**Kick-off: batch grain-puffing cannon**

Snack makers and market caterers ask us for a gas-fired puffing cannon: a pressure barrel that roasts a charge of grain, then opens at once and fires it into the customer's cage. Plan on 100 a year, sold at a middle price.

**Output.** At least 45 kg/h of rice; wheat and maize too. Grain scorches if the barrel is over a third full. Life: five years of single shifts (8 h, 250 days).

**Pressure.** Users fire at 7 to 11 bar. The vessel needs a relief valve and a water test at 1.5 times its rated pressure. Everything the grain touches must be food-safe.

**Handling.** One person works it.
- The mouth tips up at least 25° for filling, with its opening no higher than 1.5 m, and down at least 15° for firing. It stays where it is set.
- Tilting takes at most 150 N by hand. Firing takes at most 500 N by foot.
- Hand controls that pass each other keep the standard 25 mm finger gap.
- The opened lid must not swing back into the grain.

**Site.** Covered yards and small kitchens, with dust, steam and damp floors.
- Floor space 2.0 x 1.0 m, mass up to 550 kg, held by M16 floor anchors.
- Recoil no more than 60 mm.
- Propane at 30 mbar from a regulator that passes 2 kg/h, with 1/2-inch pipe fittings. The gas must shut off if the flame fails.
- A 230 V, 16 A earthed socket. Nothing may restart by itself after a power cut.

**Making it.** We are a general machinery builder with our own sheet, welding, machining, woodworking and paint shops. Regular suppliers cover forgings, castings, pressings, plastics, rubber, springs, heat treatment, plating and standard components.

## Design

**What one shot demands**

1. **Charge.** I choose 6 kg every 7 minutes, or 51 kg/h. Rice at 0.79 kg/l fills 7.6 l, so a third-full barrel needs 22.8 l. The barrel holds 23.8 l. A 10 kg charge would need 38 l and a much heavier gun. A 3 kg charge would mean loading and firing every 4 minutes.
2. **Pressure.** Users overshoot, so I rate the barrel at 12.4 bar and water-test at 18.6. The relief valve opens at 12.4 too: one set to 14 would let an overheated barrel pass the pressure it is built for.
3. **Loads at 12.4 bar.**
   - The seal line is 123 mm across, so the lid carries 1.24 MPa x 11,880 mm² = 14.7 kN.
   - The 100 mm mouth gives about 1.24 x 7,854 = 9.7 kN of rearward thrust.
   - I allow 1,100 Nm for the kick about the tilt axis and estimate 800 J in the flying lid. Both need testing.

**A barrel held from behind**

4. A bearing at the mouth would stand among the lid, latch and flying grain. The barrel therefore overhangs two 85 mm taper roller bearings in one cast housing, with PTFE-lipped seals at both ends.
5. The swinging lid bends the shaft with an estimated 6 kNm. At the 85 mm journal that is 6,000,000 / 60,300 = 100 MPa; hot 304 stainless yields at about 127. A 70 mm shaft would see about 178. The shaft's 100 mm end goes through the 30 mm head and is welded from both sides.
6. Shell, cone and mouth are 304, for food, steam and welding. The 8 mm shell sees 1.86 x 316 / 16 = 37 MPa in the water test.
7. Grain would cling to the wall at about 76 rpm. A 90 rpm gear motor and 80:160 pulleys give 45 rpm, and four ribs lift the grain. I prefer a belt to a chain because it slips if the barrel jams.

**Opening at once, by foot**

8. Bolts cannot release a lid at once. Mine hangs on a hinged beam whose far end is held by a hook. The lid pushes 120 mm from the hinge and the hook holds at 277 mm, so the hook carries 14.7 x 120 / 277 = 6.4 kN. A 150 mm mouth would double that.
9. A needle roller bears on the hook 7 mm past dead centre, so pressure holds it shut with 45 Nm. Once the pedal lifts it over the crest, it is thrown open. A wide keyway lets it go without its lever.
10. An M30 screw squeezes the 8 mm fluoroelastomer seal by 1.5 mm and takes up wear. A dovetail groove keeps the blast from pulling the seal out.
11. A plain rubber stop would throw the lid back. The beam lands on a heavy sprung plate faced with high-damping rubber, over four 170 J hydraulic dampers (680 J together); the rubber must absorb the rest of the 800 J.

**Tilting against the kick**

12. On a 1 m hand lever, the kick would put 1.1 kN on the operator. A 46:1 worm takes it instead: its 4.1° lead angle must stay below the friction angle for the gun to stay put, which grease and vibration leave open.
13. The kick loads the teeth with 1,100 / 0.092 = 12 kN. Disc springs let the worm float about 9 mm. The wheel has no throat, so the teeth touch at points, and both flanks are induction-hardened.
14. The mouth therefore jumps up to 5.6° and leaves the trip peg. The latch lever ends in a toe that rides back over the peg.

**Letting the gun slide**

15. A rigid stand would pass the thrust straight to the anchors. Here the trunnion blocks slide 25 mm on the frame, and the frame 25 mm on its skid. Each stage has two springs. At full stroke they are 75 mm long, still clear of solid.
16. The frame is mostly 50 x 50 x 3 tube, with laser-cut gussets. The skid is pine, which needs only sawing, drilling, mortising, preservative and paint.

**Fire and supplies**

17. Eight 2.4 kW jets give 19 kW, or 1.5 kg/h of propane. At 35 mm pitch each lights the next. A thermocouple holds the gas cock open, and the motor switch has a no-volt release.

**Making 100 a year**

- Frame: sawn tube, jig-welded; straight cuts and room for the torch.
- Plates and covers: laser-cut from stock thicknesses, and folded or rolled where needed. Close pivots and seats are finished after welding.
- Housing and trunnion blocks: sand-cast iron with draft and about 3 to 5 mm of machining stock.
- Barrel: rolled shell, spun cone with R25 knuckles, turned mouth; 45° weld bevels.
- Worm and trip shafts: bright bar, sawn and drilled; the worm shaft is also ground.
- Barrel and latch shafts, worm and pulleys: turned. The worm wheel is hobbed.
- Lid beam and hook: milled from 42CrMo4. The hook's tooth is hardened.
- Rubber: cut from sheet.
- Bought: motor, switch, belt, bearings, seals, roller, dampers, gas cock, relief valve, gauge, fasteners.

**Putting it together**

1. Join skid beams, ties and sleepers; fit the wear plates.
2. Weld and paint the frame, fit its feet, set it on the skid; add springs and lugs.
3. Weld the barrel and water-test it with its closure, then take the closure off.
4. Weld the hood and bore the trunnion seats. Fit burner, probes, front seal, barrel, bearings, sleeve and housing; shim the cap to 0.4 mm of end play.
5. Fit barrel lock, motor, belt, guard, rear handwheel and gauge.
6. Fit latch, relief valve, seal and lid.
7. Slide on the trunnion blocks and lower the gun on to the frame.
8. Fit gear case, wheel, worm and tilt handwheel.
9. Fit pad, dampers and pedal; connect gas and cables; leak-test.

**Check against the brief**

| Target | Verdict |
|---|---|
| 45 kg/h | To be tested: 51 kg/h needs about a third of the burner's heat to reach barrel and grain |
| A third full at most | Met: 6 kg of rice fills 32%. As much light maize would fill 35%, so I measure wheat and maize by rice's volume: 7.6 / 23.8 = 32% at any density. That is 5.5 kg of light maize, or 47 kg/h at the same pace |
| 7 to 11 bar, relief, water test | Firing range and relief met: rated 12.4, and the valve opens at 12.4, which still leaves 1.4 bar above the hardest firing. Water test at 18.6 to be done on each barrel |
| Food-safe | Met inside the barrel: stainless steel and a food-grade seal. Grain that strays on to the nickel-plated latch or the pad is to be checked. Wash water must be swabbed out |
| Five years | To be tested: about 86,000 shots, against an estimated 100,000 at 12.4 bar. Check journal and head weld for cracks at each vessel inspection |
| Tilt 25° up, 15° down, holding | Angles met: 30° and 20°. Holding to be tested with the motor running: the worm needs a friction coefficient of at least 0.07. If it creeps, its shaft must get a brake |
| Opening under 1.5 m | Met: its top edge is at 1.32 m, fully tipped up |
| 150 N by hand | To be tested: about 90 N for 200 Nm of imbalance (2.17 kN x 0.234 x 28 / 160) |
| 500 N by foot | To be tested: estimated 230 to 410 N |
| 25 mm finger gap | Met: the wheels' axes pass 367 mm apart and the grips reach out 171 and 166, which leaves 30, less the hood's 0.5 mm of end play: 29.5 mm, enough to spare for welded rims that run out of true. The rims pass with 34. A rear handwheel 5 mm larger in radius would miss by up to 0.5 mm |
| Lid stays out of the grain | To be tested, once the rubber's 120 J share is worked out. If the lid rebounds, the dampers must be larger |
| One person works it | To be tested: the lid and its beam weigh about 9 kg, so lifting them shut takes about 40 N at the beam's end, plus the push past the hook |
| Dust, steam, damp floors | Not shown: the motor and switch have no protection class yet, and the pine has only paint against the wet. Before release, both must be specified to IP55, and the pine needs a preservative under its paint |
| Recoil 60 mm | Met: 25 + 25 = 50 |
| 2.0 x 1.0 m | Met: 1.80 x 0.88 m, over the tilt grip |
| 550 kg | Estimated 465 kg; to be weighed |
| M16 anchors, 1/2-inch gas, 2 kg/h | Met: 17.5 mm holes, a G1/2 socket, 1.5 kg/h. The cock in the socket ends in a hose tail, so the hose needs a 1/2-inch end at the regulator |
| Flame failure, 230 V, no restart | Met by the cock, the 750 W motor and its switch |
| Middle price | Not costed |

design.py (build123d, millimetres) builds the pieces and their assembly, and ends with product, the parts list, where each made piece names the folder of its shop programs. Part 1 of 4:

FILE: design.py
"""Grain puffing cannon: a gas-fired pressure barrel that turns and tilts on a sprung frame."""
from math import acos, asin, atan2, cos, degrees, pi, radians, sin, sqrt, tan

from build123d import *


SIDES = (-1, 1)  # near, far
UP, DOWN, FRONT, REAR, NEAR, FAR = (0, 0, 1), (0, 0, -1), (1, 0, 0), (-1, 0, 0), (0, -1, 0), (0, 1, 0)
PITCH = {5: 0.8, 6: 1, 8: 1.25, 10: 1.5, 12: 1.75, 16: 2, 20: 2.5, 30: 2, 33: 1.5, 40: 1.5, 13.157: 1.337, 16.662: 1.337, 20.955: 1.814}
CLEAR = {5: 5.5, 6: 6.6, 8: 9, 10: 11, 12: 13.5, 16: 17.5}
PILOT, FIT = {5: 3.5, 10: 7}, 0.2  # in timber
G14, G38, G12 = 13.157, 16.662, 20.955  # pipe threads 1/4, 3/8 and 1/2; the fittings' ISO 7 tapers and their sealant are left off
PIN, PIVOT, PLAY, END_PLAY = 8, 25, 0.08, 0.5  # the cross pins are ISO 8752 spring pins, 0.5 larger when free
STOCK, DRAFT, CAST_R = 3, 3, 3  # on sand castings
LEAD_IN = 0.5  # the chamfer that starts a close fit
LAND = 1.5  # the root face of a weld's 45 degree bevel
PRESS, SEAL_PRESS = 0.07, 0.2  # on the outside of wrapped bushes, and of metal-cased shaft seals (ISO 6194-1: 0.10 to 0.25)

# Frame: the far side mirrors the near one
TUBE, TUBE_WALL, TUBE_R, SMALL_TUBE = 50, 3, 5, 40
FRAME_L, TRACK, RAKE, SLOPE = 1440, 275, 22, 10
POST_Z, RAIL_Z, KNEE_Z, MID_Z, TOP_Z = 220, 295, 480, 700, 950
REAR_X, MAIN_X, PAD_POSTS_X, END_X = TUBE / 2, 735, (870, 1035), FRAME_L - TUBE / 2
TOP_X, SLOPE_X = REAR_X + (TOP_Z - KNEE_Z) * tan(radians(RAKE)), MAIN_X + TUBE / 2
INNER, OUTER, DECK_Z = TRACK - TUBE / 2, TRACK + TUBE / 2, RAIL_Z + TUBE / 2
CROSS_TUBES = [(REAR_X, RAIL_Z), (END_X, RAIL_Z), (MAIN_X, RAIL_Z), (MAIN_X, 520)]
FRONT_TIE_X, FRONT_TIE_H, FRONT_TIE_L = 1405, 25, 570
GUSSET, GUSSET_T, GUSSET_WAIST, CAP_T = 155, 6, 28, 3
PANEL_T, PANEL_LAP, PANEL_WINDOW = 2, 15, 70
PANEL_HOLE_D, PANEL_HOLE_AT = 25, (688, 348)
FEET, FOOT_D, FOOT_TAP = (-508, -192, 192, 508), 30, 28
CABLE_BRACKETS_X, CABLE_Z, CABLE_BRACKET, CABLE_BRACKET_T, EARTH_EYE = (130, 330), 400, 36, 8, 20

# Recoil: the frame slides on the skid, and the trunnion blocks on the frame
STROKE, ROD, SLEEVE_D, LOWER_ROD_L, UPPER_ROD_L = 25, 35, 42.4, 152, 420
RECOIL_SPRING = dict(wire=10, outer=70, active_coils=4, free_length=106, fitted_length=100, ends="closed")
SPRING_L = RECOIL_SPRING["fitted_length"]
SLEEVE_L, LUG_BORE = SPRING_L - STROKE, SLEEVE_D - 2 * 2.9
LUG_W, LUG_T, LUG_H, LUG_FOOT_D, LUG_FOOT_T, LUG_RIB = 66, 20, 45, 110, 20, (42, 25, 12)
SLIDE_X, SLIDE_L, SLIDE_T = 215, 500, 10
SLIDE_Z = TOP_Z + TUBE / 2 + SLIDE_T

# Skid
SKID_X, BEAM, BEAM_L = (FRAME_L - STROKE) / 2, 110, 1800
SLEEPER_W, SLEEPER_H, SLEEPER_AT, SLEEPER_L = 120, 100, 675, 2 * TRACK + BEAM
TIE_W, TIE_H, TIE_AT, SKID_SCREW_AT = 100, 38, 650, 665  # a screw pins beam, tenon and sleeper
DOG_AT, DOG_Z, DOG_SPAN, DOG_D = 712, 95, 120, 10
ANCHOR_AT, ANCHOR_ROOM = 130, 40  # holes for M16 floor anchors, which are set and tightened through the cross ties
WEAR_L, WEAR_W, WEAR_T, WEAR_SCREW_AT = 76, 76, 6, 26
SKID_Z, LUG_AT = SLEEPER_H + BEAM, SKID_X + SPRING_L + LUG_T / 2
FOOT_H = DECK_Z - TUBE_WALL - SKID_Z - WEAR_T  # a foot reaches up inside the rail to the wall that its nut clamps
LOWER_ROD_Z, UPPER_ROD_Z = SKID_Z + LUG_FOOT_T + LUG_H, SLIDE_Z + LUG_H

# Trunnions and their blocks
TILT_X, TILT_Z, TILT_UP, TILT_DOWN = 520, 1100, 30, 20
BLOCK_REAR, BLOCK_FRONT, BLOCK_SHOULDER, BLOCK_R, BLOCK_FOOT_W = -138, 80, -10, 62, 56
BLOCK_W, BLOCK_PAD_R, BLOCK_PAD_W = 68, 55, 26
BLOCK_L, BLOCK_BASE = BLOCK_FRONT - BLOCK_REAR, SLIDE_Z - TILT_Z
BLOCK_SCREWS, BLOCK_TAP, BLOCK_SET_X = [(-90, -30), (60, -30), (0, 41)], 26, -120
BLOCK_PINS, BLOCK_PIN = [(-65, -30), (36, -30)], (12, 30)
JOURNAL, JOURNAL_PLAY, COLLAR, WHEEL_SEAT, TRUNNION_Y, TRUNNION_TAP = 50, 0.2, 60, 45, 185, 28
KEY_W, KEY_H, KEY_SUNK, WHEEL_KEY_L, WHEEL_KEY_Y, SHAFT_KEY_L = 14, 9, 5.5, 63, 364, 40  # DIN 6885

# Tilt gear: a self-locking worm, 46 to 1, hardened and greased, inside the arched case
MODULE, TEETH, BACKLASH, WHEEL_W, WHEEL_HUB_D, WHEEL_HUBS = 4, 46, 0.4, 30, 75, (22, 17)
WORM_D, WORM_L, WORM_HUB_D, WORM_HUB_L, WORM_CHAMFER, WORM_Y = 56, 60, 44, 20, 9.5, -367
WORM_Z, LEAD = TILT_Z - (MODULE * TEETH + WORM_D) / 2, pi * MODULE
TWIST = degrees(2 * WHEEL_W / WORM_D / TEETH)
DISC_D, DISC_BORE = 63, 31  # DIN 2093 A63
THRUST_D, THRUST_T, THRUST_WASHER_T = 47, 3, 2.75  # needle thrust bearing AXK 3047 on its washer AS, and its washer LS
STOP_D, STOP_L, STOP_ON_BLOCK, BUFFER_X, BUFFER_D, BUFFER_H = 35, 115, -100, 685, 50, 20  # pegs end the tilt on the blocks and on buffers
CASE_R, CASE_DROP, CASE_BACK_T, CASE_DEPTH, CASE_T, COVER_T, RIM_W = 136, 168, 10, 96, 10, 2, 16
CASE_Y = -TRACK - BLOCK_W / 2
COVER_Y, COVER_SCREW_R = CASE_Y - CASE_BACK_T - CASE_DEPTH, CASE_R - CASE_T - RIM_W / 2
COVER_SCREWS = [(0, COVER_SCREW_R), *[(s * COVER_SCREW_R, 0) for s in SIDES], *[(k * COVER_SCREW_R, RIM_W / 2 - CASE_DROP) for k in (-1, 0, 1)]]
WORM_SHAFT, WORM_SHAFT_X, WORM_SHAFT_L = 30, 60, 690
BUSH_D, BUSH_IN, BUSH_FLANGE_D, BUSH_FLANGE_T, BUSH_PCD = 44, 12, 88, 10, 68
BUSH_SEAT_D, BUSH_SEAT_AT = 90, CASE_R - 1  # spot faces
TILT_RIM_R, TILT_RIM, TILT_HUB_D, TILT_HUB_L, SPOKES, SPOKE_D = 160, (16, 28, 5), 60, 56, 3, 16  # the two handwheels' grips pass with 30, so that a finger keeps its 25
TILT_RIM_X, TILT_PIN_X, WORM_PIN_X, TILT_GRIP = 78, 104, TILT_X - (WORM_L + WORM_HUB_L) / 2, (22, 125)

# Hood and carriage
AXIS_Z, HOOD_X, HOOD_L, HOOD_R, HOOD_T = 1130, 320, 420, 235, 3
HOOD_GAP = 20  # degrees, for the burner
REAR_PLATE_T, FRONT_RING_T, FLUE_D = 15, 10, 340
SIDE_BAR_T, SIDE_BAR_H, SIDE_BAR_RISE, SIDE_BAR_L = 20, 140, 20, HOOD_L - REAR_PLATE_T - FRONT_RING_T
SIDE_BAR_Y = TRUNNION_Y + 10  # trunnions and pegs stand inside the bars for a fillet weld
TRUNNION_ROOT = [(JOURNAL - 0.02, SIDE_BAR_Y + SIDE_BAR_T - TRUNNION_Y), (COLLAR, TRACK - BLOCK_W / 2 - END_PLAY - SIDE_BAR_Y - SIDE_BAR_T)]
HOUSING_D, HOUSING_L, FLANGE_D, FLANGE_T, FLANGE_PCD, FLANGE_BOLTS = 168, 185, 270, 20, 224, 8
RIB_T, RIB_H, OIL_HOLES, CHAMBER_D, SEAT_L = 12, 128, (-120, -48), 130, 30
HOUSING_X = HOOD_X - HOUSING_L
BEARING_BORE, BEARING_D, BEARING_W, RACE_D, ABUTMENT, ABUTMENT_R = 85, 120, 23, (114, 104), 92, 1  # tapered roller bearing 32917
SHAFT_SEAL_D, SHAFT_SEAL_W, REGISTER = 110, 10, 2  # DIN 3760 form; the front cup bears on a seat in the rear plate, and a spigot centres the cap
NOSE_D, NOSE_L, NOSE_PLAY = 140, 2.5, 0.15  # the housing's spigot, which centres it in a groove round that seat
BEARINGS_X = HOUSING_X + REGISTER
SHIM_T = 0.4  # under the cap; more are added until the bearings have 0.4 of end play when cold
COVER_CAP_D, COVER_CAP_T, COVER_CAP_PCD, COVER_CAP_BOLTS, CAP_TAP, SPOT_FACE = 160, 10, 144, 6, 18, 26
CAP_BOSS = 3

# Barrel lock: an eccentric pushes a coned pin into the keyed shaft sleeve, and settles past centre on a flat
TOWER_X, TOWER_H, TOWER_TOP = -104, 165, (50, 38)
CAM_Z, CAM_D, CAM_T, CAM_OFFSET, CAM_EAR, LOCK_LEVER_L, CAM_BOSS = 138, 36, 12, 8, 30, 104, 20
LOCK_LEAN, LOCK_THROW = 50, 80  # locked, the knob stands 34 off the hot rear plate
CAM_FLAT, CAM_BORE, LOCK_STEM, LOCK_KNOB = 24.5, PIN + 0.2, 12, (18, 14)
SLOT_Z, LOCK_SEAT_Z, LOCK_PIN_D, LOCK_HEAD_D, LOCK_HEAD_T, LOCK_TIP_Z = 111, 80, 12, 18, 8, 50.5
LOCK_HOLE_AT = HOOD_X + TOWER_X - BEARINGS_X - BEARING_W
LOCK_TIP_D, LOCK_CONE, LOCK_HOLE, LOCK_MOUTH = 5, 60, 6, 13  # a twist on the barrel helps the cone out
LOCK_SPRING = dict(wire=2, outer=17, active_coils=6, free_length=42, fitted_length=32, ends="closed")

# Barrel: 24 litres, 12.4 bar
HEAD_X, HEAD_T, HEAD_D, BARREL_D, BARREL_WALL = 342, 30, 330, 324, 8
RIBS, RIB_BAR, CONE_FLAT_R, KNUCKLE_R, CONE_LIP, CONE_X = 4, (20, 6, 210), 68, 25, 30, 728
SHAFT_X, SHAFT_COLLAR, SHAFT_COLLAR_T, DRIVE_SEAT, SHAFT_THREAD, SHAFT_BORE, NUT_T = 63, 100, 5, 50, 40, 15.25, 11
HEAD_BORE, HEAD_BEVEL = SHAFT_COLLAR + FIT, HEAD_T / 2 - LAND  # the shaft's thick end takes the kick of the swinging lid, and is welded in from both sides
SHAFT_KEYS = [(DRIVE_SEAT, 101), (BEARING_BORE, 250)]  # seat and place, for the pulley and the sleeve
GAUGE_BORE, GAUGE_TAP = (11.8, 130), 16
MOUTH_X, MOUTH_BORE, NECK_D, MOUTH_D = 830, 100, 130, 170
CONE_L = BARREL_D / 2 - BARREL_WALL - CONE_FLAT_R + CONE_LIP
SHELL_L = CONE_X - BARREL_WALL - CONE_L - HEAD_X - HEAD_T
RELIEF_X, RELIEF_OUT, RELIEF_BOSS, RELIEF_PIPE_L = 800, 42, 28, 80  # the relief valve blows back into the hood
SCREEN_D, SCREEN_T, SCREEN_SLOTS = 19, 1.5, 5
SEAL_BORE, SEAL_D, SEAL_T, SEAL_GROOVE, SEAL_SQUEEZE, SEAL_TIGHT, SEAL_LIP, DOVETAIL = 110, 136, 8, 6, 1.5, 1.2, 1, 76
UNDERCUT = (SEAL_GROOVE - SEAL_LIP) / tan(radians(DOVETAIL))

# Closure; heights are taken from the barrel's axis
CHEEK_X, CHEEK_W, CHEEK_T, CHEEK_TOP, CHEEK_BOTTOM = 775, 160, 8, 200, -165
CHEEK_GAP, CHEEK_BULGE, CHEEK_FLAT, NOTCH_W, NOTCH_RUN, NOTCH_R, CHEEK_R = 80, 50, 52, 83, 52, 36, 15
MOUTH_PLATE_T, MOUTH_PLATE_W, MOUTH_PLATE_D = 20, 124, 220
HINGE_X, HINGE_Z, LATCH_X, LATCH_Z = 900, -120, 800, 150
LID_OPEN, LID_SWING = 90, 231.8  # fired, the lid lands on the pad; with the mouth up, it can swing on to the hood
LID_D, LID_T, LID_RIDGE, LID_BOSS_D, LID_BOSS_L = 150, 15, 2.5, 64, 18
LID_X = MOUTH_X + SEAL_T - SEAL_GROOVE - SEAL_SQUEEZE + LID_RIDGE
CLAMP_X, CLAMP_THREAD, CLAMP_L, CLAMP_HEAD, CLAMP_NECK, CLAMP_KEY = 848, 30, 54, (35, 6), (26, 12), (14, 14)
CLAMP_NOSE, CLAMP_TRAVEL = CLAMP_HEAD[1] + CLAMP_NECK[1], 4
LID_BEAM_T, EYE_R, BEAM_EDGE, HINGE_SPACER = 50, 30, 3, (35, 4.5)
HINGE_PLAY = 1  # on each side, between spacer and welded cheek
KEEPER_X, KEEPER_AT = CLAMP_X + CLAMP_HEAD[1] + END_PLAY + PIN / 2, (CLAMP_NECK[0] + PIN) / 2 + END_PLAY
KEEPER_SPOT_D, KEEPER_SPOT_AT = 10, 22.5  # spot faces, on which the drill starts square

# Latch: a roller on the beam bears on the hook 7 past dead centre, so pressure pulls the hook shut; lifted 3.7 degrees, it is thrown open
ROLLER_D, ROLLER_W, ROLLER_BORE, RACE_W, FORK_R, PAST_CENTRE = 35, 18, 15, 19, 15, 7  # a yoke-type track roller
ROLLER_AT = Vector(FORK_R - EYE_R, LATCH_Z + PAST_CENTRE - HINGE_Z)  # from the hinge
FORK_W, FORK_DEPTH, FORK_BORE = RACE_W + FIT, 28, ROLLER_BORE - 0.03
HOOK_T, HOOK_BITE, HOOK_EDGE_R, HOOK_PIN_DIP, LATCH_LIFT, LID_DRAW = 30, 10, 5, 10, 17, -0.1  # passing dead centre, the hook draws the lid in a little
HOOK_FACE = HINGE_X + ROLLER_AT.X + ROLLER_D / 2 - LATCH_X
LATCH_SPRING = dict(wire=2.5, outer=18, active_coils=8, free_length=52, fitted_length=42, ends="closed")
LATCH_SPRING_Z, LATCH_HEAD, LATCH_END, LATCH_BUSH_D, LATCH_BUSH_FLANGE = 32, (35, 6), (20, 25), 28, (35, 1.5)  # ISO 3547 bushes
LATCH_NUT_Y = CHEEK_GAP / 2 + CHEEK_T + LATCH_BUSH_FLANGE[1] + END_PLAY
LATCH_HUB_D, LATCH_HUB_L, LATCH_KEY, LATCH_KEY_SUNK, ARM_T = 45, 46, (36, 8, 7), 4, 12  # DIN 6885
LATCH_KEYWAY_TOP, LATCH_KEYWAY_OFF = 16.3, (KEY_W - LATCH_KEY[1]) / 2  # the wide keyway lets the hook fly up without the lever
LATCH_HUB_Y, LEVER_ROOT_R, LEVER_REST = LATCH_NUT_Y + LATCH_HUB_L, 32, CHEEK_X + CHEEK_W + FIT - LATCH_X
LEVER_TOE = [(266, -231), (263, -219), (232, -223)]  # rides up on the pressed trip peg when the mouth swings back from the shot's kick
LEVER_EDGE = [(LEVER_REST, -76), (LEVER_REST, -100), (222, -242), *LEVER_TOE, (158, -92), (150, -40)]

# Drive: 90 rpm at the gear motor and 45 at the barrel, by an A-section belt of 1330 mm
MOTOR_Z, MOTOR_PCD, BELT_X, BIG_PULLEY, SMALL_PULLEY, PULLEY_W = 655, 165, 108, 160, 80, 20
PULLEY_X = BELT_X - PULLEY_W / 2
GROOVE_W, GROOVE_ABOVE, GROOVE_BELOW, GROOVE_ANGLE = 11, 3, 10, {BIG_PULLEY: 38, SMALL_PULLEY: 34}  # ISO 4183 section A, about the datum diameter
MOTOR_SHAFT, MOTOR_SHAFT_L, MOTOR_KEY_W, MOTOR_KEY_TOP, MOTOR_FLANGE, SPIGOT_D, SPIGOT_L = 24, 50, 8, 15, 200, 130, 3.5  # IEC 60072
MOTOR_KEYWAY_W, MOTOR_KEYWAY_TOP = MOTOR_KEY_W + 0.1, MOTOR_KEY_TOP + 0.3  # a sliding fit on the key; the set screw clamps the pulley
MOTOR_RING_T, TERMINALS_AT, TERMINALS_R, GLAND_R = 4, 255, 123, 100
MOTOR_PLATE_X, MOTOR_PLATE_T, MOTOR_PLATE_W, MOTOR_PLATE_Z = 135, 8, 244, (550, 980)
BRACKET_Y, BRACKET_T, BRACKET_TOP, BRACKET_REACH = 107, 6, 960, (310, 460)
GUARD_X, GUARD_R, GUARD_DEPTH, GUARD_T, GUARD_SCREWS_Z = 90, 100, 43, 1.5, (790, 955)
GUARD_HOLE, GUARD_GAP, GUARD_SPACER = 86, 1, (16, 3.5)

# Rear handwheel
REAR_RIM_X, REAR_RIM_R, REAR_RIM_D, REAR_HUB_X, REAR_HUB_D, REAR_GRIP = 56, 157, 16, 76, 80, (18, 45)
REAR_DISH, REAR_SPOKE_BAR = 25, (6, 24)
REAR_SPOKE = [(REAR_HUB_D / 2, REAR_DISH), (75, REAR_DISH), (125, 0), (REAR_RIM_R - REAR_RIM_D / 2 - 0.3, 0)]

# Burner: eight jets of 2.4 kW on propane at 30 mbar, so close that each lights the next; the cock shuts if the flame fails
BURNER_X, BURNER_Z, BURNER_L, BURNER_BAR = 365, 818, 300, 30
BURNER_BORE, BURNER_BORE_DROP = 14, 4
HANGERS_X, HANGER_W, HANGER_T = (470, 645), 110, 6
JETS_X, JET_THREAD, JET_PITCH, JET_STEM = range(382, 628, 35), 12, 0.75, 14
JET_D, JET_L, JET_RELIEF, JET_FEED, JET_ORIFICE, JET_BORE, JET_AIR = 20, 63, 1.1, (5, 12), (0.85, 4), 12, 8
JET_HEAD, JET_CUP = (25, 12), (20, 10)  # the flame burns in the lee of the cup's floor
PROBE_Y, PROBE_Z, PROBE_L, PROBE_TAIL, PROBE_PITCH = 10, 914, 60, 16, 1  # thermocouple and spark electrode, at the first jet's rim
PIPE_D, PIPE_WALL, PIPE_R, PIPE_Y, PIPE_X, INLET_X, INLET_D, INLET_DROP = 21.3, 2.6, 60, 140, 105, 540, 10, 2.5  # half-inch pipe
SOCKET_D, SOCKET_L, SOCKET_BORE, SOCKET_TAP, COCK_PLUG_AT, COCK_BORE, COCK_MAGNET = 40, 32, 19.25, 18, 34, 11, 40

# Lid arrester and trip: the lid hands its 800 J to a sprung, damped pad, and so doesn't bounce back into the grain
PAD_X, CHANNEL, PAD_END_T, PAD_BLOCK, PAD_RUBBER, PAD_L, LINER_T = 978, (160, 60, 6), 8, (140, 25), (160, 20), 470, 3
PAD_PLATE_T, PAD_PLATE_L, PAD_STROKE = 20, 576, 23
PAD_H = CHANNEL[1] + PAD_PLATE_T + PAD_BLOCK[1] + PAD_RUBBER[1] + LINER_T
GUIDES, GUIDE_D, GUIDE_BUFFER = [(e * 50, s * 220) for e in SIDES for s in SIDES], 16, (32, 10, 15.5)  # ISO 7379 shoulder screws
PAD_SPRING = dict(wire=2.5, outer=26, active_coils=7, free_length=68, fitted_length=CHANNEL[1] - CHANNEL[2], ends="closed")
DAMPERS, DAMPER_THREAD, DAMPER_L, DAMPER_OUT, DAMPER_SEAT = [(22, y) for y in (-120, -40, 40, 120)], 33, 83, 55, (60, 35)
LINER = [(-PAD_RUBBER[0] / 2, -LINER_T / 2), *[(PAD_RUBBER[0] / 2 + 5, z) for z in (-LINER_T / 2, -PAD_RUBBER[1])]]
TRIP_AT, TRIP_TURN, TRIP_LEVER_L, TRIP_LEAN, TRIP_HUB_D, TRIP_HUB_L = (-12, 22), 22, 195, -23, 45, 25
TRIP_SHAFT_L = 2 * (OUTER + END_PLAY + TRIP_HUB_L + ARM_T)  # it runs inside the channel
TRIP_BORE = PIVOT + 0.5  # in the channel's end plates
TRIP_PINS_Y = (ARM_T + (TRIP_HUB_L - TRIP_SHAFT_L) / 2, (TRIP_SHAFT_L - TRIP_HUB_L) / 2)
FINGER_L, FINGER_LEAN, FINGER_SPRING_AT, PEG_Y = 180, 102, 90, 82
TRIP_SPRING = dict(wire=2.5, outer=22, active_coils=40, free_length=140, fitted_length=205, ends="hooks")
SPRING_PEG_D, SPRING_PEG_L, SPRING_GROOVES = 12, 34, (15, 15 + END_PLAY + ARM_T)
LINK_L, LINK_W, LINK_T, LINK_GUIDE_X, BOSS_TAP, PEDAL_D, PEDAL_L = 390, 32, 8, 1106, 20, 22, 60
SHOULDER_D, SHOULDER_L = 12, 10  # ISO 7379
SWITCH_AT, SWITCH_BOX, SWITCH_SCREW_AT = 120, (100, 50, 40), 38
SWITCH_PLATE, EARTH_AT, EARTH_LUG_L = (160, 40, 10), -85, 18


def polar(r, angle):
    return Vector(r * cos(radians(angle)), r * sin(radians(angle)))


def side(x, y, z, turn=0):
    """A place whose z points to the near side."""
    return Location((x, y, z), (90, 0, turn))

def along(x, y, z, turn=0):
    """A place whose z points to the front."""
    return Pos(x, y, z) * Plane.YZ.location * Rot(Z=turn)


def back(x, y, z, turn=0):
    """A place whose z points to the rear."""
    return along(x, y, z, turn) * Rot(Y=180)

def leg_x(z):
    """The raking leg's inner face at a height."""
    return REAR_X + (z - KNEE_Z) * tan(radians(RAKE)) + TUBE / 2 / cos(radians(RAKE))


def slope_z(x, face):
    """The sloping rail's top (1), middle (0) or underside (-1)."""
    return MID_Z - (x - SLOPE_X) * tan(radians(SLOPE)) + face * TUBE / 2 / cos(radians(SLOPE))


def bolt_circle(pcd, count):
    return [polar(pcd / 2, (k + 0.5) * 360 / count) for k in range(count)]


# Places that follow from the sizes
PAD = Location((PAD_X, 0, slope_z(PAD_X, 1)), (0, SLOPE, 0))
TRIP = (PAD * Pos(TRIP_AT[0], 0, TRIP_AT[1])).position
LINK_TOP, LINK_LOW = (Vector(TRIP.X, TRIP.Z) + polar(TRIP_LEVER_L, TRIP_LEAN - a) for a in (0, TRIP_TURN))
LINK_SLOT = [(top - Vector(LINK_GUIDE_X, RAIL_Z)).length for top in (LINK_LOW, LINK_TOP)]
LINK_LEAN = degrees(atan2(RAIL_Z - LINK_TOP.Y, LINK_GUIDE_X - LINK_TOP.X))
FIRING_HINGE = Location((TILT_X, 0, TILT_Z), (0, TILT_DOWN, 0)) * Pos(HINGE_X - TILT_X, 0, AXIS_Z + HINGE_Z - TILT_Z)
LANDING = (PAD.inverse() * FIRING_HINGE).position.Z - PAD_H  # the hinge above the pad's face when the gun fires
STOP_PEGS = [Vector(BUFFER_X - TILT_X, BLOCK_BASE + BUFFER_H + STOP_D / 2).rotate(Axis.Z, TILT_DOWN),
             Vector(STOP_ON_BLOCK, BLOCK_SHOULDER + STOP_D / 2).rotate(Axis.Z, -TILT_UP)]
HOOD_HOLES = [(d + 6, TILT_X - HOOD_X + p.X, degrees(asin((TILT_Z + p.Y - AXIS_Z) / HOOD_R)))
              for d, p in zip((COLLAR, STOP_D, STOP_D), (Vector(), *STOP_PEGS))]  # size, place and rise, for trunnions and pegs


# Features and stock shapes

def hole(d, depth, at, way=DOWN):
    """Cuts a hole in the part that is being built."""
    with Locations(Plane(at, z_dir=way)):
        Cylinder(d / 2, depth, align=(Align.CENTER, Align.CENTER, Align.MIN), mode=Mode.SUBTRACT)


def tapped(d, depth, at, way=DOWN):
    """A blind thread, drilled three pitches deeper."""
    hole(d, depth, at, way)
    hole(round(d - PITCH[d], 1), depth + 3 * PITCH[d], at, way)


def holes(d, *places):
    """Cuts round holes in the sketch that is being built."""
    with Locations(*places):
        Circle(d / 2, mode=Mode.SUBTRACT)


def plate(sketch, thickness):
    with BuildPart() as part:
        extrude(sketch.sketch, amount=thickness / 2, both=True)
    return part.part


def outline(corners, thickness):
    with BuildSketch() as sketch:
        Polygon(*corners, align=None)
    return plate(sketch, thickness)


def bar(d, length, bore=0):
    with BuildPart() as part:
        with BuildSketch():
            Circle(d / 2)
            if bore:
                holes(bore, (0, 0))
        extrude(amount=length)
    return part.part


def spacer(d, wall, length):
    return bar(d, length, d - 2 * wall)


def turned(outside, inside=(), edge=1):
    """A round piece on z = 0, from steps of (diameter, length); its ends are chamfered."""
    with BuildPart() as part:
        with BuildSketch(Plane.XZ) as half:
            for steps, mode in ((outside, Mode.ADD), (inside, Mode.SUBTRACT)):
                for k, (d, length) in enumerate(steps):
                    with Locations((0, sum(step[1] for step in steps[:k]))):
                        Rectangle(d / 2, length, align=Align.MIN, mode=mode)
            levels = half.vertices().group_by(Axis.Y)
            if edge:
                chamfer([v for v in levels[0] + levels[-1] if v.X > 0.1], edge)
        revolve()
    return part.part


def tube(length, start=0, end=0, w=TUBE, h=TUBE, wall=TUBE_WALL):
    """Box tube along z, with a mitre at each end."""
    with BuildPart() as part:
        with BuildSketch(Plane.XY.offset(-w)):
            RectangleRounded(w, h, TUBE_R)
            RectangleRounded(w - 2 * wall, h - 2 * wall, TUBE_R - wall, mode=Mode.SUBTRACT)
        extrude(amount=length + 2 * w)
        for z, mitre, keep in ((0, start, Keep.TOP), (length, end, Keep.BOTTOM)):
            split(bisect_by=Plane((0, 0, z), z_dir=(-tan(radians(mitre)), 0, 1)), keep=keep)
    return part.part


def folded(middle, thickness, width):
    """Sheet bent along a middle line at an inside radius of one thickness, and as wide along z."""
    with BuildSketch() as sketch:
        with BuildLine():
            FilletPolyline(*middle, radius=1.5 * thickness)
        trace(line_width=thickness)
    return plate(sketch, width)


def arm(length, root, tip, root_hole, tip_hole):
    """A tapered lever along x."""
    with BuildSketch() as sketch:
        lean = degrees(acos((root - tip) / 2 / length))
        a, b = polar(root / 2, lean), polar(tip / 2, lean) + (length, 0)
        Polygon((a.X, -a.Y), (b.X, -b.Y), b, a, align=None)
        for x, d, bore in ((0, root, root_hole), (length, tip, tip_hole)):
            with Locations((x, 0)):
                Circle(d / 2)
            if bore:
                holes(bore, (x, 0))
    return plate(sketch, ARM_T)


def arch(r, drop, mode=Mode.ADD):
    """The gear case's outline, in the sketch that is being built."""
    Circle(r, mode=mode)
    Rectangle(2 * r, drop, align=(Align.CENTER, Align.MAX), mode=mode)


def key_seat(d, z, length, width=KEY_W, sunk=KEY_SUNK):
    """Cuts a key's pocket into the +x side of a shaft."""
    with Locations(Location((d / 2 - sunk, 0, z), (0, 90, 0))):
        add(key(length, width), mode=Mode.SUBTRACT)


def keyway_top(d):
    return d / 2 + KEY_H - KEY_SUNK + 0.3


def keyway(top, width=KEY_W):
    """Cuts a keyway through the +x side of a hub."""
    Box(top, width, 300, align=(Align.MIN, Align.CENTER, Align.CENTER), mode=Mode.SUBTRACT)


def rims(part):
    """The round edges of a part, from the smallest to the largest."""
    return part.edges().filter_by(GeomType.CIRCLE).group_by(SortBy.RADIUS)


def coil(spring):
    return bar(spring["outer"], spring["fitted_length"], spring["outer"] - 2 * spring["wire"])


# Skid

def make_skid_beam():
    with BuildPart() as part:
        with BuildSketch(Plane.XZ):
            Rectangle(BEAM_L, BEAM)
            with GridLocations(2 * TIE_AT, 0, 2, 1):
                Rectangle(TIE_W, TIE_H, mode=Mode.SUBTRACT)  # through mortises
        extrude(amount=BEAM / 2, both=True)
        for s in SIDES:
            hole(CLEAR[16], BEAM, (s * LUG_AT, 0, BEAM / 2))
            hole(10, BEAM, (s * SKID_SCREW_AT, 0, BEAM / 2))
            with Locations((s * SKID_SCREW_AT, 0, BEAM / 2)):
                CounterSinkHole(5, 10, 10, 90)
            for x in FEET:
                hole(PILOT[5], 36, (x, s * WEAR_SCREW_AT, BEAM / 2))
    return part.part


def make_cross_tie():
    with BuildPart() as part:
        Box(TIE_W - FIT, SLEEPER_L, TIE_H - FIT)
        for s in SIDES:
            hole(10, TIE_H, (SKID_SCREW_AT - TIE_AT, s * TRACK, TIE_H / 2))
            hole(ANCHOR_ROOM, TIE_H, (SKID_SCREW_AT - TIE_AT, s * ANCHOR_AT, TIE_H / 2))
    return part.part


def make_sleeper():
    with BuildPart() as part:
        Box(SLEEPER_W, SLEEPER_L, SLEEPER_H)
        for s in SIDES:
            hole(PILOT[10], 72, (SKID_SCREW_AT - SLEEPER_AT, s * TRACK, SLEEPER_H / 2))
            hole(CLEAR[16], SLEEPER_H, (SKID_SCREW_AT - SLEEPER_AT, s * ANCHOR_AT, SLEEPER_H / 2))
    return part.part


def make_wear_plate():
    with BuildPart() as part:
        with BuildSketch():
            RectangleRounded(WEAR_L, WEAR_W, 4)
        extrude(amount=WEAR_T)
        with Locations(*[(0, s * WEAR_SCREW_AT, WEAR_T) for s in SIDES]):
            CounterSinkHole(CLEAR[5] / 2, 5, counter_sink_angle=90)
    return part.part


def make_lug_foot():
    return bar(LUG_FOOT_D, LUG_FOOT_T, 16)


def make_guide_lug():
    with BuildSketch() as sketch:
        arch(LUG_W / 2, LUG_H)
        holes(LUG_BORE, (0, 0))
    return plate(sketch, LUG_T)


def make_lug_rib():
    length, height, thickness = LUG_RIB
    return outline([(0, 0), (length, 0), (length, 3), (3, height), (0, height)], thickness)


def make_stop_sleeve():  # ends the recoil before the spring goes solid
    return bar(SLEEVE_D, SLEEVE_L, LUG_BORE)


def make_recoil_spring():
    return coil(RECOIL_SPRING)


# Frame

def make_bottom_rail():
    with BuildPart() as part:
        add(tube(FRAME_L - 2 * TUBE))
        for x in FEET:
            hole(CLEAR[16], TUBE, (0, 0, FRAME_L / 2 - TUBE + x), REAR)
            hole(FOOT_D + END_PLAY, TUBE, (0, 0, FRAME_L / 2 - TUBE + x), FRONT)
    return part.part


def make_rear_post():
    return tube(KNEE_Z - POST_Z, 0, -RAKE / 2)


def make_raking_leg():
    return tube((TOP_Z - KNEE_Z) / cos(radians(RAKE)), RAKE / 2, (RAKE - 90) / 2)


def make_switch_plate():  # tapped alike from both ends, so that it may be welded on either way round
    length, width, thickness = SWITCH_PLATE
    middle = (SWITCH_BOX[0] - length) / 2
    with BuildSketch() as sketch:
        with Locations((middle, 0)):
            RectangleRounded(length, width, 4)
        for d, x in ((5, SWITCH_SCREW_AT), (5, -SWITCH_SCREW_AT), (6, EARTH_AT)):
            holes(d, (x, 0), (2 * middle - x, 0))
    return plate(sketch, thickness)


def make_cable_bracket():
    with BuildSketch() as sketch:
        arch(CABLE_BRACKET / 2, CABLE_BRACKET)
        holes(16, (0, 0))
        holes(12, (0, -EARTH_EYE))
    return plate(sketch, CABLE_BRACKET_T)


def make_top_rail():
    with BuildPart() as part:
        add(tube(SLOPE_X - TOP_X, (90 - RAKE) / 2))
        hole(CLEAR[12], TUBE, (0, 0, BUFFER_X - TOP_X), REAR)  # room for the buffer's stud
    return part.part


def make_main_post():
    return tube(TOP_Z - RAIL_Z - TUBE)


def make_mid_rail():
    return tube(MAIN_X - TUBE / 2 - leg_x(MID_Z), -RAKE)


def make_sloping_rail():
    return tube((FRAME_L - SLOPE_X) / cos(radians(SLOPE)), SLOPE, SLOPE)


def make_long_pad_post():
    return tube(slope_z(PAD_POSTS_X[0], -1) - DECK_Z, 0, -SLOPE, SMALL_TUBE, SMALL_TUBE)


def make_short_pad_post():
    return tube(slope_z(PAD_POSTS_X[1], -1) - DECK_Z, 0, -SLOPE, SMALL_TUBE, SMALL_TUBE)


def make_end_post():
    return tube(slope_z(END_X, -1) - POST_Z, 0, -SLOPE)


def make_cross_tube():
    return tube(2 * INNER)


def make_front_tie():
    return tube(FRONT_TIE_L, h=FRONT_TIE_H)


def make_tube_cap():
    with BuildSketch() as sketch:
        RectangleRounded(TUBE - 2, TUBE - 2, TUBE_R - 1)
    return plate(sketch, CAP_T)


def make_square_gusset():
    return outline([(0, 0), (GUSSET, 0), (GUSSET, 4), (4, GUSSET), (0, GUSSET)], GUSSET_T)


def make_leg_gusset():
    tip = polar(GUSSET, -90 - RAKE)
    return outline([(0, 0), tip, tip + polar(4, -RAKE), (GUSSET, -4), (GUSSET, 0)], GUSSET_T)


def make_end_gusset():
    low, high = (slope_z(FRAME_L - TUBE - x, -1) - DECK_Z for x in (0, GUSSET))
    return outline([(0, 0), (0, low), (-GUSSET, high), (-GUSSET, high - 4), (-GUSSET_WAIST, low / 2), (-GUSSET, 4), (-GUSSET, 0)], GUSSET_T)


def make_side_panel():
    rear, front = TUBE - PANEL_LAP, FRAME_L - TUBE + PANEL_LAP
    low, high = DECK_Z - PANEL_LAP, MID_Z - TUBE / 2 + PANEL_LAP
    with BuildSketch(Pos(-MAIN_X, -KNEE_Z)) as sketch:
        Polygon((rear, low), (front, low), (front, slope_z(front, -1) + PANEL_LAP), (SLOPE_X, high), (leg_x(high) - PANEL_LAP, high), (rear, KNEE_Z), align=None)
        with Locations(*CROSS_TUBES):
            RectangleRounded(PANEL_WINDOW, PANEL_WINDOW, TUBE_R, mode=Mode.SUBTRACT)
        holes(PANEL_HOLE_D, PANEL_HOLE_AT)
    return plate(sketch, PANEL_T)


def make_slide_plate():
    with BuildSketch() as sketch:
        RectangleRounded(SLIDE_L, TUBE + 10, 3)
        holes(10, (BUFFER_X - SLIDE_X - SLIDE_L / 2, 0))
    return plate(sketch, SLIDE_T)


def make_lower_rod():  # its shoulder ends the recoil
    return turned([(SLEEVE_D, SLEEVE_L), (ROD, LOWER_ROD_L - SLEEVE_L)], edge=2)


def make_upper_rod():
    return bar(ROD, UPPER_ROD_L)


def make_slide_foot():
    with BuildPart() as part:
        add(turned([(FOOT_D, FOOT_H)]))
        tapped(16, FOOT_TAP, (0, 0, FOOT_H))
    return part.part


# Lid arrester and trip

def make_pad_channel():
    width, height, wall = CHANNEL
    with BuildPart() as part:
        with BuildSketch():
            Rectangle(width, height, align=(Align.CENTER, Align.MIN))
            with Locations((0, wall)):
                Rectangle(width - 2 * wall, height, align=(Align.CENTER, Align.MIN), mode=Mode.SUBTRACT)
        extrude(amount=OUTER - PAD_END_T, both=True)
        for d, places in ((GUIDE_D + 1, GUIDES), (DAMPER_THREAD + 3, DAMPERS)):
            for x, z in places:
                hole(d, wall, (x, 0, z), FAR)
    return part.part


def make_pad_end_plate():  # welded on as a plain rectangle, any way round, and then drilled in line with its mate
    with BuildSketch() as sketch:
        Rectangle(CHANNEL[0] + 10, CHANNEL[1], align=(Align.CENTER, Align.MIN))
        holes(TRIP_BORE, TRIP_AT)
    return plate(sketch, PAD_END_T)


def make_damper_seat():
    return bar(*DAMPER_SEAT, DAMPER_THREAD)


def make_pad_spring():
    return coil(PAD_SPRING)


def make_guide_buffer():  # stretched over a guide screw, it cushions the pad's return
    return bar(*GUIDE_BUFFER)


def make_pad_plate():  # heavy enough to take the lid's whole momentum
    with BuildSketch() as sketch:
        RectangleRounded(PAD_BLOCK[0], PAD_PLATE_L, 5)
        holes(12, *GUIDES)
    return plate(sketch, PAD_PLATE_T)


def make_pad_block():
    with BuildSketch() as sketch:
        RectangleRounded(PAD_BLOCK[0], PAD_PLATE_L, 5)
    return plate(sketch, PAD_BLOCK[1])


def make_pad_rubber():
    with BuildSketch() as sketch:
        Rectangle(PAD_RUBBER[0], PAD_L)
    return plate(sketch, PAD_RUBBER[1])


def make_pad_liner():
    with BuildPart() as part:
        add(folded(LINER, LINER_T, PAD_L), rotation=(90, 0, 0))
    return part.part


def make_trip_shaft():
    with BuildPart() as part:
        add(turned([(PIVOT, TRIP_SHAFT_L)], edge=LEAD_IN))
        for z in (ARM_T + TRIP_HUB_L / 2, TRIP_SHAFT_L - TRIP_HUB_L / 2):
            hole(PIN, PIVOT, (0, PIVOT / 2, z), NEAR)
    return part.part


def make_trip_hub():
    with BuildPart() as part:
        add(bar(TRIP_HUB_D, TRIP_HUB_L, PIVOT))
        hole(PIN, TRIP_HUB_D, (0, TRIP_HUB_D / 2, TRIP_HUB_L / 2), NEAR)
    return part.part


def make_trip_lever():
    return arm(TRIP_LEVER_L, 54, 36, PIVOT + 0.5, 10)


def make_trip_finger():  # on the far side
    return arm(FINGER_L, 54, 50, PIVOT + 0.5, PIVOT + 0.2)


def make_trip_peg():  # strikes the latch lever
    return bar(PIVOT, OUTER + END_PLAY + ARM_T - PEG_Y)


def make_spring_peg():  # grooved for a spring's hook
    with BuildPart() as part:
        add(turned([(SPRING_PEG_D, SPRING_PEG_L)], edge=0.5))
        for z in SPRING_GROOVES:
            add(Pos(Z=z - 2) * bar(SPRING_PEG_D, 4, PIN), mode=Mode.SUBTRACT)
    return part.part


def make_trip_spring():
    return coil(TRIP_SPRING)


def make_pedal_link():
    with BuildSketch() as sketch:
        SlotCenterPoint((LINK_L / 2, 0), (0, 0), LINK_W)
        holes(SHOULDER_D + 0.3, (0, 0))
        SlotCenterPoint((sum(LINK_SLOT) / 2, 0), (LINK_SLOT[0] + 0.15, 0), SHOULDER_D + 0.3, mode=Mode.SUBTRACT)  # stops the pedal both ways
    return plate(sketch, LINK_T)


def make_pedal():
    return turned([(PEDAL_D, PEDAL_L)], edge=2)


def make_link_boss():
    length = END_PLAY + TRIP_HUB_L + ARM_T
    with BuildPart() as part:
        add(turned([(PIVOT, length)]))
        tapped(10, BOSS_TAP, (0, 0, length))
    return part.part


# Trunnion blocks and tilt gear

def block_casting():
    """The block about the trunnion's axis, with its machining stock; it parts in its middle plane."""
    with BuildPart() as part:
        with BuildSketch() as sketch:
            with Locations((BLOCK_REAR - STOCK, BLOCK_BASE - STOCK)):
                RectangleRounded(BLOCK_L + 2 * STOCK, BLOCK_SHOULDER - BLOCK_BASE + STOCK, CAST_R, align=Align.MIN)
            arch(BLOCK_R, BLOCK_R)
            fillet([v for v in sketch.vertices() if abs(abs(v.X) - BLOCK_R) + abs(v.Y - BLOCK_SHOULDER) < 0.1], 2 * CAST_R)
        extrude(amount=BLOCK_FOOT_W / 2, taper=DRAFT)
        with BuildSketch(Plane.XY.offset(BLOCK_FOOT_W / 2)) as pad:
            Circle(BLOCK_PAD_R)
            SlotCenterPoint((Vector(BLOCK_SCREWS[0]) + Vector(BLOCK_SCREWS[1])) / 2, BLOCK_SCREWS[0], BLOCK_PAD_W)
            fillet([v for v in pad.vertices() if abs(v.center().length - BLOCK_PAD_R) < 0.1 and v.Y < -1], 2 * CAST_R)
        extrude(amount=(BLOCK_W - BLOCK_FOOT_W) / 2 + STOCK, taper=DRAFT)
        fillet(part.faces().filter_by(Plane.XY).sort_by(Axis.Z)[1].inner_wires()[0].edges(), CAST_R)
        mirror(about=Plane.XY)
    return part.part


def make_trunnion_block():
    rod = UPPER_ROD_Z - TILT_Z
    with BuildPart() as part:
        add(block_casting())
        with Locations((BLOCK_REAR, BLOCK_BASE)):
            Box(BLOCK_L, BLOCK_L, BLOCK_W, align=(Align.MIN, Align.MIN, Align.CENTER), mode=Mode.INTERSECT)
        Hole(JOURNAL / 2)
        hole(ROD + 0.25, BLOCK_L, (BLOCK_REAR, rod, 0), FRONT)
        hole(10, BLOCK_SHOULDER - rod, (BLOCK_SET_X, BLOCK_SHOULDER, 0), NEAR)
        for x, y in BLOCK_SCREWS:
            tapped(12, BLOCK_TAP, (x, y, BLOCK_W / 2))
        for x, y in BLOCK_PINS:
            hole(BLOCK_PIN[0], BLOCK_TAP, (x, y, BLOCK_W / 2))
    return part.part


def make_case_back():
    with BuildSketch() as sketch:
        arch(CASE_R, CASE_DROP)
        holes(JOURNAL + 2, (0, 0))
        holes(CLEAR[12], *BLOCK_SCREWS)
        holes(BLOCK_PIN[0], *BLOCK_PINS)  # drilled after welding, from the worm's bores, which sets the mesh
    return plate(sketch, CASE_BACK_T)


def make_case_band():
    with BuildPart() as part:
        with BuildSketch():
            arch(CASE_R, CASE_DROP)
            arch(CASE_R - CASE_T, CASE_DROP, Mode.SUBTRACT)
        extrude(amount=CASE_DEPTH / 2, both=True)
        with BuildSketch(along(0, WORM_Z - TILT_Z, 0)):
            Circle(BUSH_D / 2)
            with Locations(*bolt_circle(BUSH_PCD, 4)):
                Circle(4)
        extrude(amount=CASE_R, both=True, mode=Mode.SUBTRACT)
        for s in SIDES:
            hole(BUSH_SEAT_D, CASE_T, (s * BUSH_SEAT_AT, WORM_Z - TILT_Z, 0), (s, 0, 0))
    return part.part

def make_case_rim():  # takes the cover's screws
    with BuildSketch() as sketch:
        arch(CASE_R - CASE_T - 0.2, CASE_DROP)
        arch(CASE_R - CASE_T - RIM_W, CASE_DROP - RIM_W, Mode.SUBTRACT)
        holes(6, *COVER_SCREWS)
    return plate(sketch, CASE_T)


def make_case_cover():
    floor = -CASE_DROP - 1.5 * COVER_T
    with BuildPart() as part:
        with BuildSketch():
            arch(CASE_R, CASE_DROP)
        extrude(amount=COVER_T)
        with Locations(Plane.YZ):  # its foot closes the case from below
            add(folded([(0, COVER_T / 2), (floor, COVER_T / 2), (floor, -CASE_DEPTH)], COVER_T, 2 * CASE_R))
        for x, y in COVER_SCREWS:
            hole(CLEAR[6], COVER_T, (x, y, COVER_T))
    return part.part


def make_stop_peg():
    return bar(STOP_D, STOP_L)


def make_worm_wheel():  # hobbed as a helical wheel, without a throat
    pitch_r = MODULE * TEETH / 2
    base_r, radii = pitch_r * cos(radians(20)), [pitch_r + k * MODULE for k in (-1.25, -0.5, 0.25, 1)]

    def half_tooth(r):
        involute = [tan(acos(base_r / q)) - acos(base_r / q) for q in (pitch_r, r)]
        return degrees((LEAD / 2 - BACKLASH) / 2 / pitch_r + involute[0] - involute[1])

    with BuildSketch() as teeth:
        with BuildLine():
            for a in (k * 360 / TEETH - TWIST / 2 for k in range(TEETH)):
                rise, fall = (Spline([polar(r, a + s * half_tooth(r)) for r in radii]) for s in SIDES)
                ThreePointArc(rise @ 1, polar(radii[-1], a), fall @ 1)
                Line(fall @ 0, polar(radii[0], a + 360 / TEETH - half_tooth(radii[0])))
        make_face()
    with BuildPart() as part:
        add(Solid.extrude_linear_with_rotation(teeth.face(), (0, 0, 0), (0, 0, WHEEL_W), TWIST))
        add(Pos(Z=-WHEEL_HUBS[0]) * bar(WHEEL_HUB_D, WHEEL_W + sum(WHEEL_HUBS)))
        Hole(WHEEL_SEAT / 2)
        with PolarLocations(0, 2):
            keyway(keyway_top(WHEEL_SEAT))
    return part.part


def worm_blank():
    with BuildPart() as part:
        add(turned([(WORM_HUB_D, WORM_HUB_L), (WORM_D + 2 * MODULE, WORM_L), (WORM_HUB_D, WORM_HUB_L)], [(WORM_SHAFT, WORM_L + 2 * WORM_HUB_L)]))
        chamfer(rims(part)[-1], WORM_CHAMFER)  # takes the feather edges off the thread's ends
    return part.part


def make_worm():
    middle, root, out = WORM_HUB_L + WORM_L / 2, -1.25 * MODULE, MODULE + 1
    with BuildPart() as groove:
        with BuildSketch(Plane.XZ):
            Polygon(*[(WORM_D / 2 + r, s * (LEAD / 4 + r * tan(radians(20)))) for r, s in ((root, -1), (out, -1), (out, 1), (root, 1))], align=None)
        sweep(path=Edge.make_helix(LEAD, LEAD, WORM_D / 2), is_frenet=True)
    with BuildPart() as part:
        add(worm_blank())
        hole(PIN, WORM_HUB_D, (WORM_HUB_D / 2, 0, WORM_HUB_L / 2), REAR)
        for k in range(-3, 4):
            add(Pos(Z=middle + (k - 0.25) * LEAD) * groove.part, mode=Mode.SUBTRACT)
    return part.part


def make_worm_shaft():
    with BuildPart() as part:
        add(bar(WORM_SHAFT - PLAY, WORM_SHAFT_L))
        for x in (TILT_PIN_X, WORM_PIN_X):
            hole(PIN, WORM_SHAFT, (WORM_SHAFT / 2, 0, x - WORM_SHAFT_X), REAR)
    return part.part


def make_worm_bush():  # squared by a spot face, and lined up on the shaft before its bolts are tightened
    with BuildPart() as part:
        add(turned([(BUSH_D - 0.3, BUSH_IN), (BUSH_FLANGE_D, BUSH_FLANGE_T), (BUSH_D, 10)], [(WORM_SHAFT, BUSH_IN + BUSH_FLANGE_T + 10)]))
        with Locations(*bolt_circle(BUSH_PCD, 4)):
            Hole(CLEAR[8] / 2)
    return part.part


def make_wheel_washer():
    return bar(COLLAR, 6, CLEAR[12])


def make_tilt_hub():
    with BuildPart() as part:
        add(turned([(TILT_HUB_D, TILT_HUB_L)], [(WORM_SHAFT, TILT_HUB_L)]))
        hole(PIN, TILT_HUB_D, (TILT_HUB_D / 2, 0, TILT_PIN_X - WORM_SHAFT_X), REAR)
    return part.part


def make_tilt_spoke():
    return bar(SPOKE_D, TILT_RIM_R - TILT_RIM[0] / 2 - TILT_HUB_D / 2 - 0.2)


def make_tilt_rim():  # too large for the lathe, so rolled from bar and welded
    with BuildPart() as part:
        with BuildSketch(Plane.XZ), Locations((TILT_RIM_R, 0)):
            RectangleRounded(*TILT_RIM)
        revolve()
    return part.part


def grip(d, length):
    return turned([(d - 4, 6), (d, length - 6)], edge=2)


def make_tilt_grip():
    return grip(*TILT_GRIP)


# Hood and carriage

def make_hood():
    with BuildPart() as part:
        with BuildSketch(Plane.XZ.rotated((0, 0, HOOD_GAP / 2 - 90))), Locations((HOOD_R - HOOD_T, 0)):
            Rectangle(HOOD_T, HOOD_L, align=Align.MIN)
        revolve(revolution_arc=360 - HOOD_GAP)
        for d, z, rise in HOOD_HOLES:
            for angle in (rise, 180 - rise):
                hole(d, HOOD_R + 1, (0, 0, z), polar(1, angle))
    return part.part


def make_rear_plate():
    with BuildPart() as part:
        with BuildSketch():
            Circle(HOOD_R - HOOD_T - 0.2)
            holes(SHAFT_SEAL_D, (0, 0))
            holes(12, *bolt_circle(FLANGE_PCD, FLANGE_BOLTS))
            holes(8, *[(s * PROBE_Y, PROBE_Z - AXIS_Z) for s in SIDES])
        extrude(amount=REAR_PLATE_T)
        hole(BEARING_D, REGISTER, (0, 0, 0), UP)
        add(bar(NOSE_D, NOSE_L + END_PLAY, BEARING_D - 2 * END_PLAY), mode=Mode.SUBTRACT)
    return part.part


def make_front_ring():
    return bar(2 * (HOOD_R - HOOD_T - 0.2), FRONT_RING_T, FLUE_D)


def make_side_bar():
    with BuildSketch() as sketch:
        with Locations((HOOD_X + REAR_PLATE_T + SIDE_BAR_L / 2 - TILT_X, SIDE_BAR_RISE)):
            Rectangle(SIDE_BAR_L, SIDE_BAR_H)
        holes(JOURNAL, (0, 0))
        holes(STOP_D + 0.2, *STOP_PEGS)
    return plate(sketch, SIDE_BAR_T)


def make_plain_trunnion():
    return turned([*TRUNNION_ROOT, (JOURNAL - JOURNAL_PLAY, BLOCK_W + 3)])


def make_keyed_trunnion():
    seat, shoulder = WHEEL_W + sum(WHEEL_HUBS) - 1, -WORM_Y - WHEEL_W / 2 - WHEEL_HUBS[0] - TRUNNION_Y
    with BuildPart() as part:
        add(turned([*TRUNNION_ROOT, (JOURNAL - JOURNAL_PLAY, shoulder - sum(step[1] for step in TRUNNION_ROOT)), (WHEEL_SEAT - 0.02, seat)]))
        with PolarLocations(0, 2):
            key_seat(WHEEL_SEAT, WHEEL_KEY_Y - TRUNNION_Y, WHEEL_KEY_L)
        tapped(12, TRUNNION_TAP, (0, 0, shoulder + seat))
    return part.part


def housing_casting():
    """The housing along x from its flange face, solid and with its machining stock; it parts in the plane of its ribs."""
    r, front, rear = HOUSING_D / 2, 2 * STOCK, -HOUSING_L - 2 * STOCK
    foot = r - 14
    grow = 2 * (TOWER_H - foot) * tan(radians(DRAFT))
    with BuildPart() as part:
        with BuildSketch(Plane.YZ) as ribbed:
            Circle(r)
            Rectangle(2 * RIB_H, RIB_T)
            fillet(ribbed.vertices().sort_by_distance((0, 0, 0))[:4], CAST_R)
        extrude(amount=rear)
        with BuildSketch():
            Polygon((-FLANGE_T, -RIB_H), (-FLANGE_T, RIB_H), (rear, r + 5), (rear, -r - 5), align=None)
        extrude(amount=RIB_T, both=True, taper=DRAFT, mode=Mode.INTERSECT)
        with BuildSketch() as half:
            Polygon((front, 0), (front, FLANGE_D / 2), (-FLANGE_T, FLANGE_D / 2), (-FLANGE_T - 6, r), (rear, r), (rear, 0), align=None)
            fillet(half.vertices().sort_by_distance((-FLANGE_T, r))[0], 2 * CAST_R)
        revolve(axis=Axis.X)
        with BuildSketch(Plane.XY.offset(foot)), Locations((TOWER_X, 0)):
            RectangleRounded(TOWER_TOP[0] + grow, TOWER_TOP[1] + grow, 8)
        extrude(amount=TOWER_H - foot, taper=DRAFT)
        fillet(part.edges(Select.NEW), CAST_R)
        with BuildSketch(), Locations((-HOUSING_L / 2, 0)):
            Rectangle(front - rear - 1, 2 * FLANGE_D)
        extrude(amount=FLANGE_D, both=True, taper=1.2, mode=Mode.INTERSECT)
    return part.part


def grease_chamber():  # cored between the bearing seats
    chamber = back(-SEAT_L, 0, 0) * bar(CHAMBER_D, HOUSING_L - 2 * SEAT_L)
    return chamber.fillet(CAST_R, chamber.edges().filter_by(GeomType.CIRCLE))


def make_bearing_housing():
    with BuildPart() as part:
        add(housing_casting())
        Box(HOUSING_L, 2 * FLANGE_D, 2 * FLANGE_D, align=(Align.MAX, Align.CENTER, Align.CENTER), mode=Mode.INTERSECT)
        with BuildSketch(Plane.YZ):
            Circle((NOSE_D - NOSE_PLAY) / 2)
        extrude(amount=NOSE_L)
        chamfer(part.edges().sort_by(Axis.X)[-1], LEAD_IN)
        add(grease_chamber(), mode=Mode.SUBTRACT)
        hole(BEARING_D, HOUSING_L + NOSE_L, (NOSE_L, 0, 0), REAR)
        for p in bolt_circle(FLANGE_PCD, FLANGE_BOLTS):
            hole(CLEAR[12], FLANGE_T, (0, p.X, p.Y), REAR)
            hole(SPOT_FACE, 8, (1 - FLANGE_T, p.X, p.Y), REAR)
        for p in bolt_circle(COVER_CAP_PCD, COVER_CAP_BOLTS):
            tapped(8, CAP_TAP, (-HOUSING_L, p.X, p.Y), FRONT)
        for x in OIL_HOLES:
            hole(8, HOUSING_D, (x, 0, 0), (0, -1, 1))
        with Locations((TOWER_X, 0, SLOT_Z)):
            Box(2 * TOWER_TOP[0], CAM_T + 1, TOWER_H, align=(Align.CENTER, Align.CENTER, Align.MIN), mode=Mode.SUBTRACT)
        hole(LOCK_HEAD_D + 1, TOWER_H - LOCK_SEAT_Z, (TOWER_X, 0, TOWER_H))
        hole(LOCK_PIN_D, TOWER_H, (TOWER_X, 0, TOWER_H))
        hole(PIN, 2 * TOWER_TOP[1], (TOWER_X, -TOWER_TOP[1], CAM_Z), FAR)
    return part.part


def make_bearing_cap():
    steps = [(BEARING_D, CAP_BOSS), (COVER_CAP_D, COVER_CAP_T), (BEARING_D - 0.05, REGISTER)]
    with BuildPart() as part:
        add(turned(steps, [(SHAFT_SEAL_D, CAP_BOSS + COVER_CAP_T + REGISTER)], edge=0.5))
        with Locations(*bolt_circle(COVER_CAP_PCD, COVER_CAP_BOLTS)):
            Hole(CLEAR[8] / 2)
    return part.part
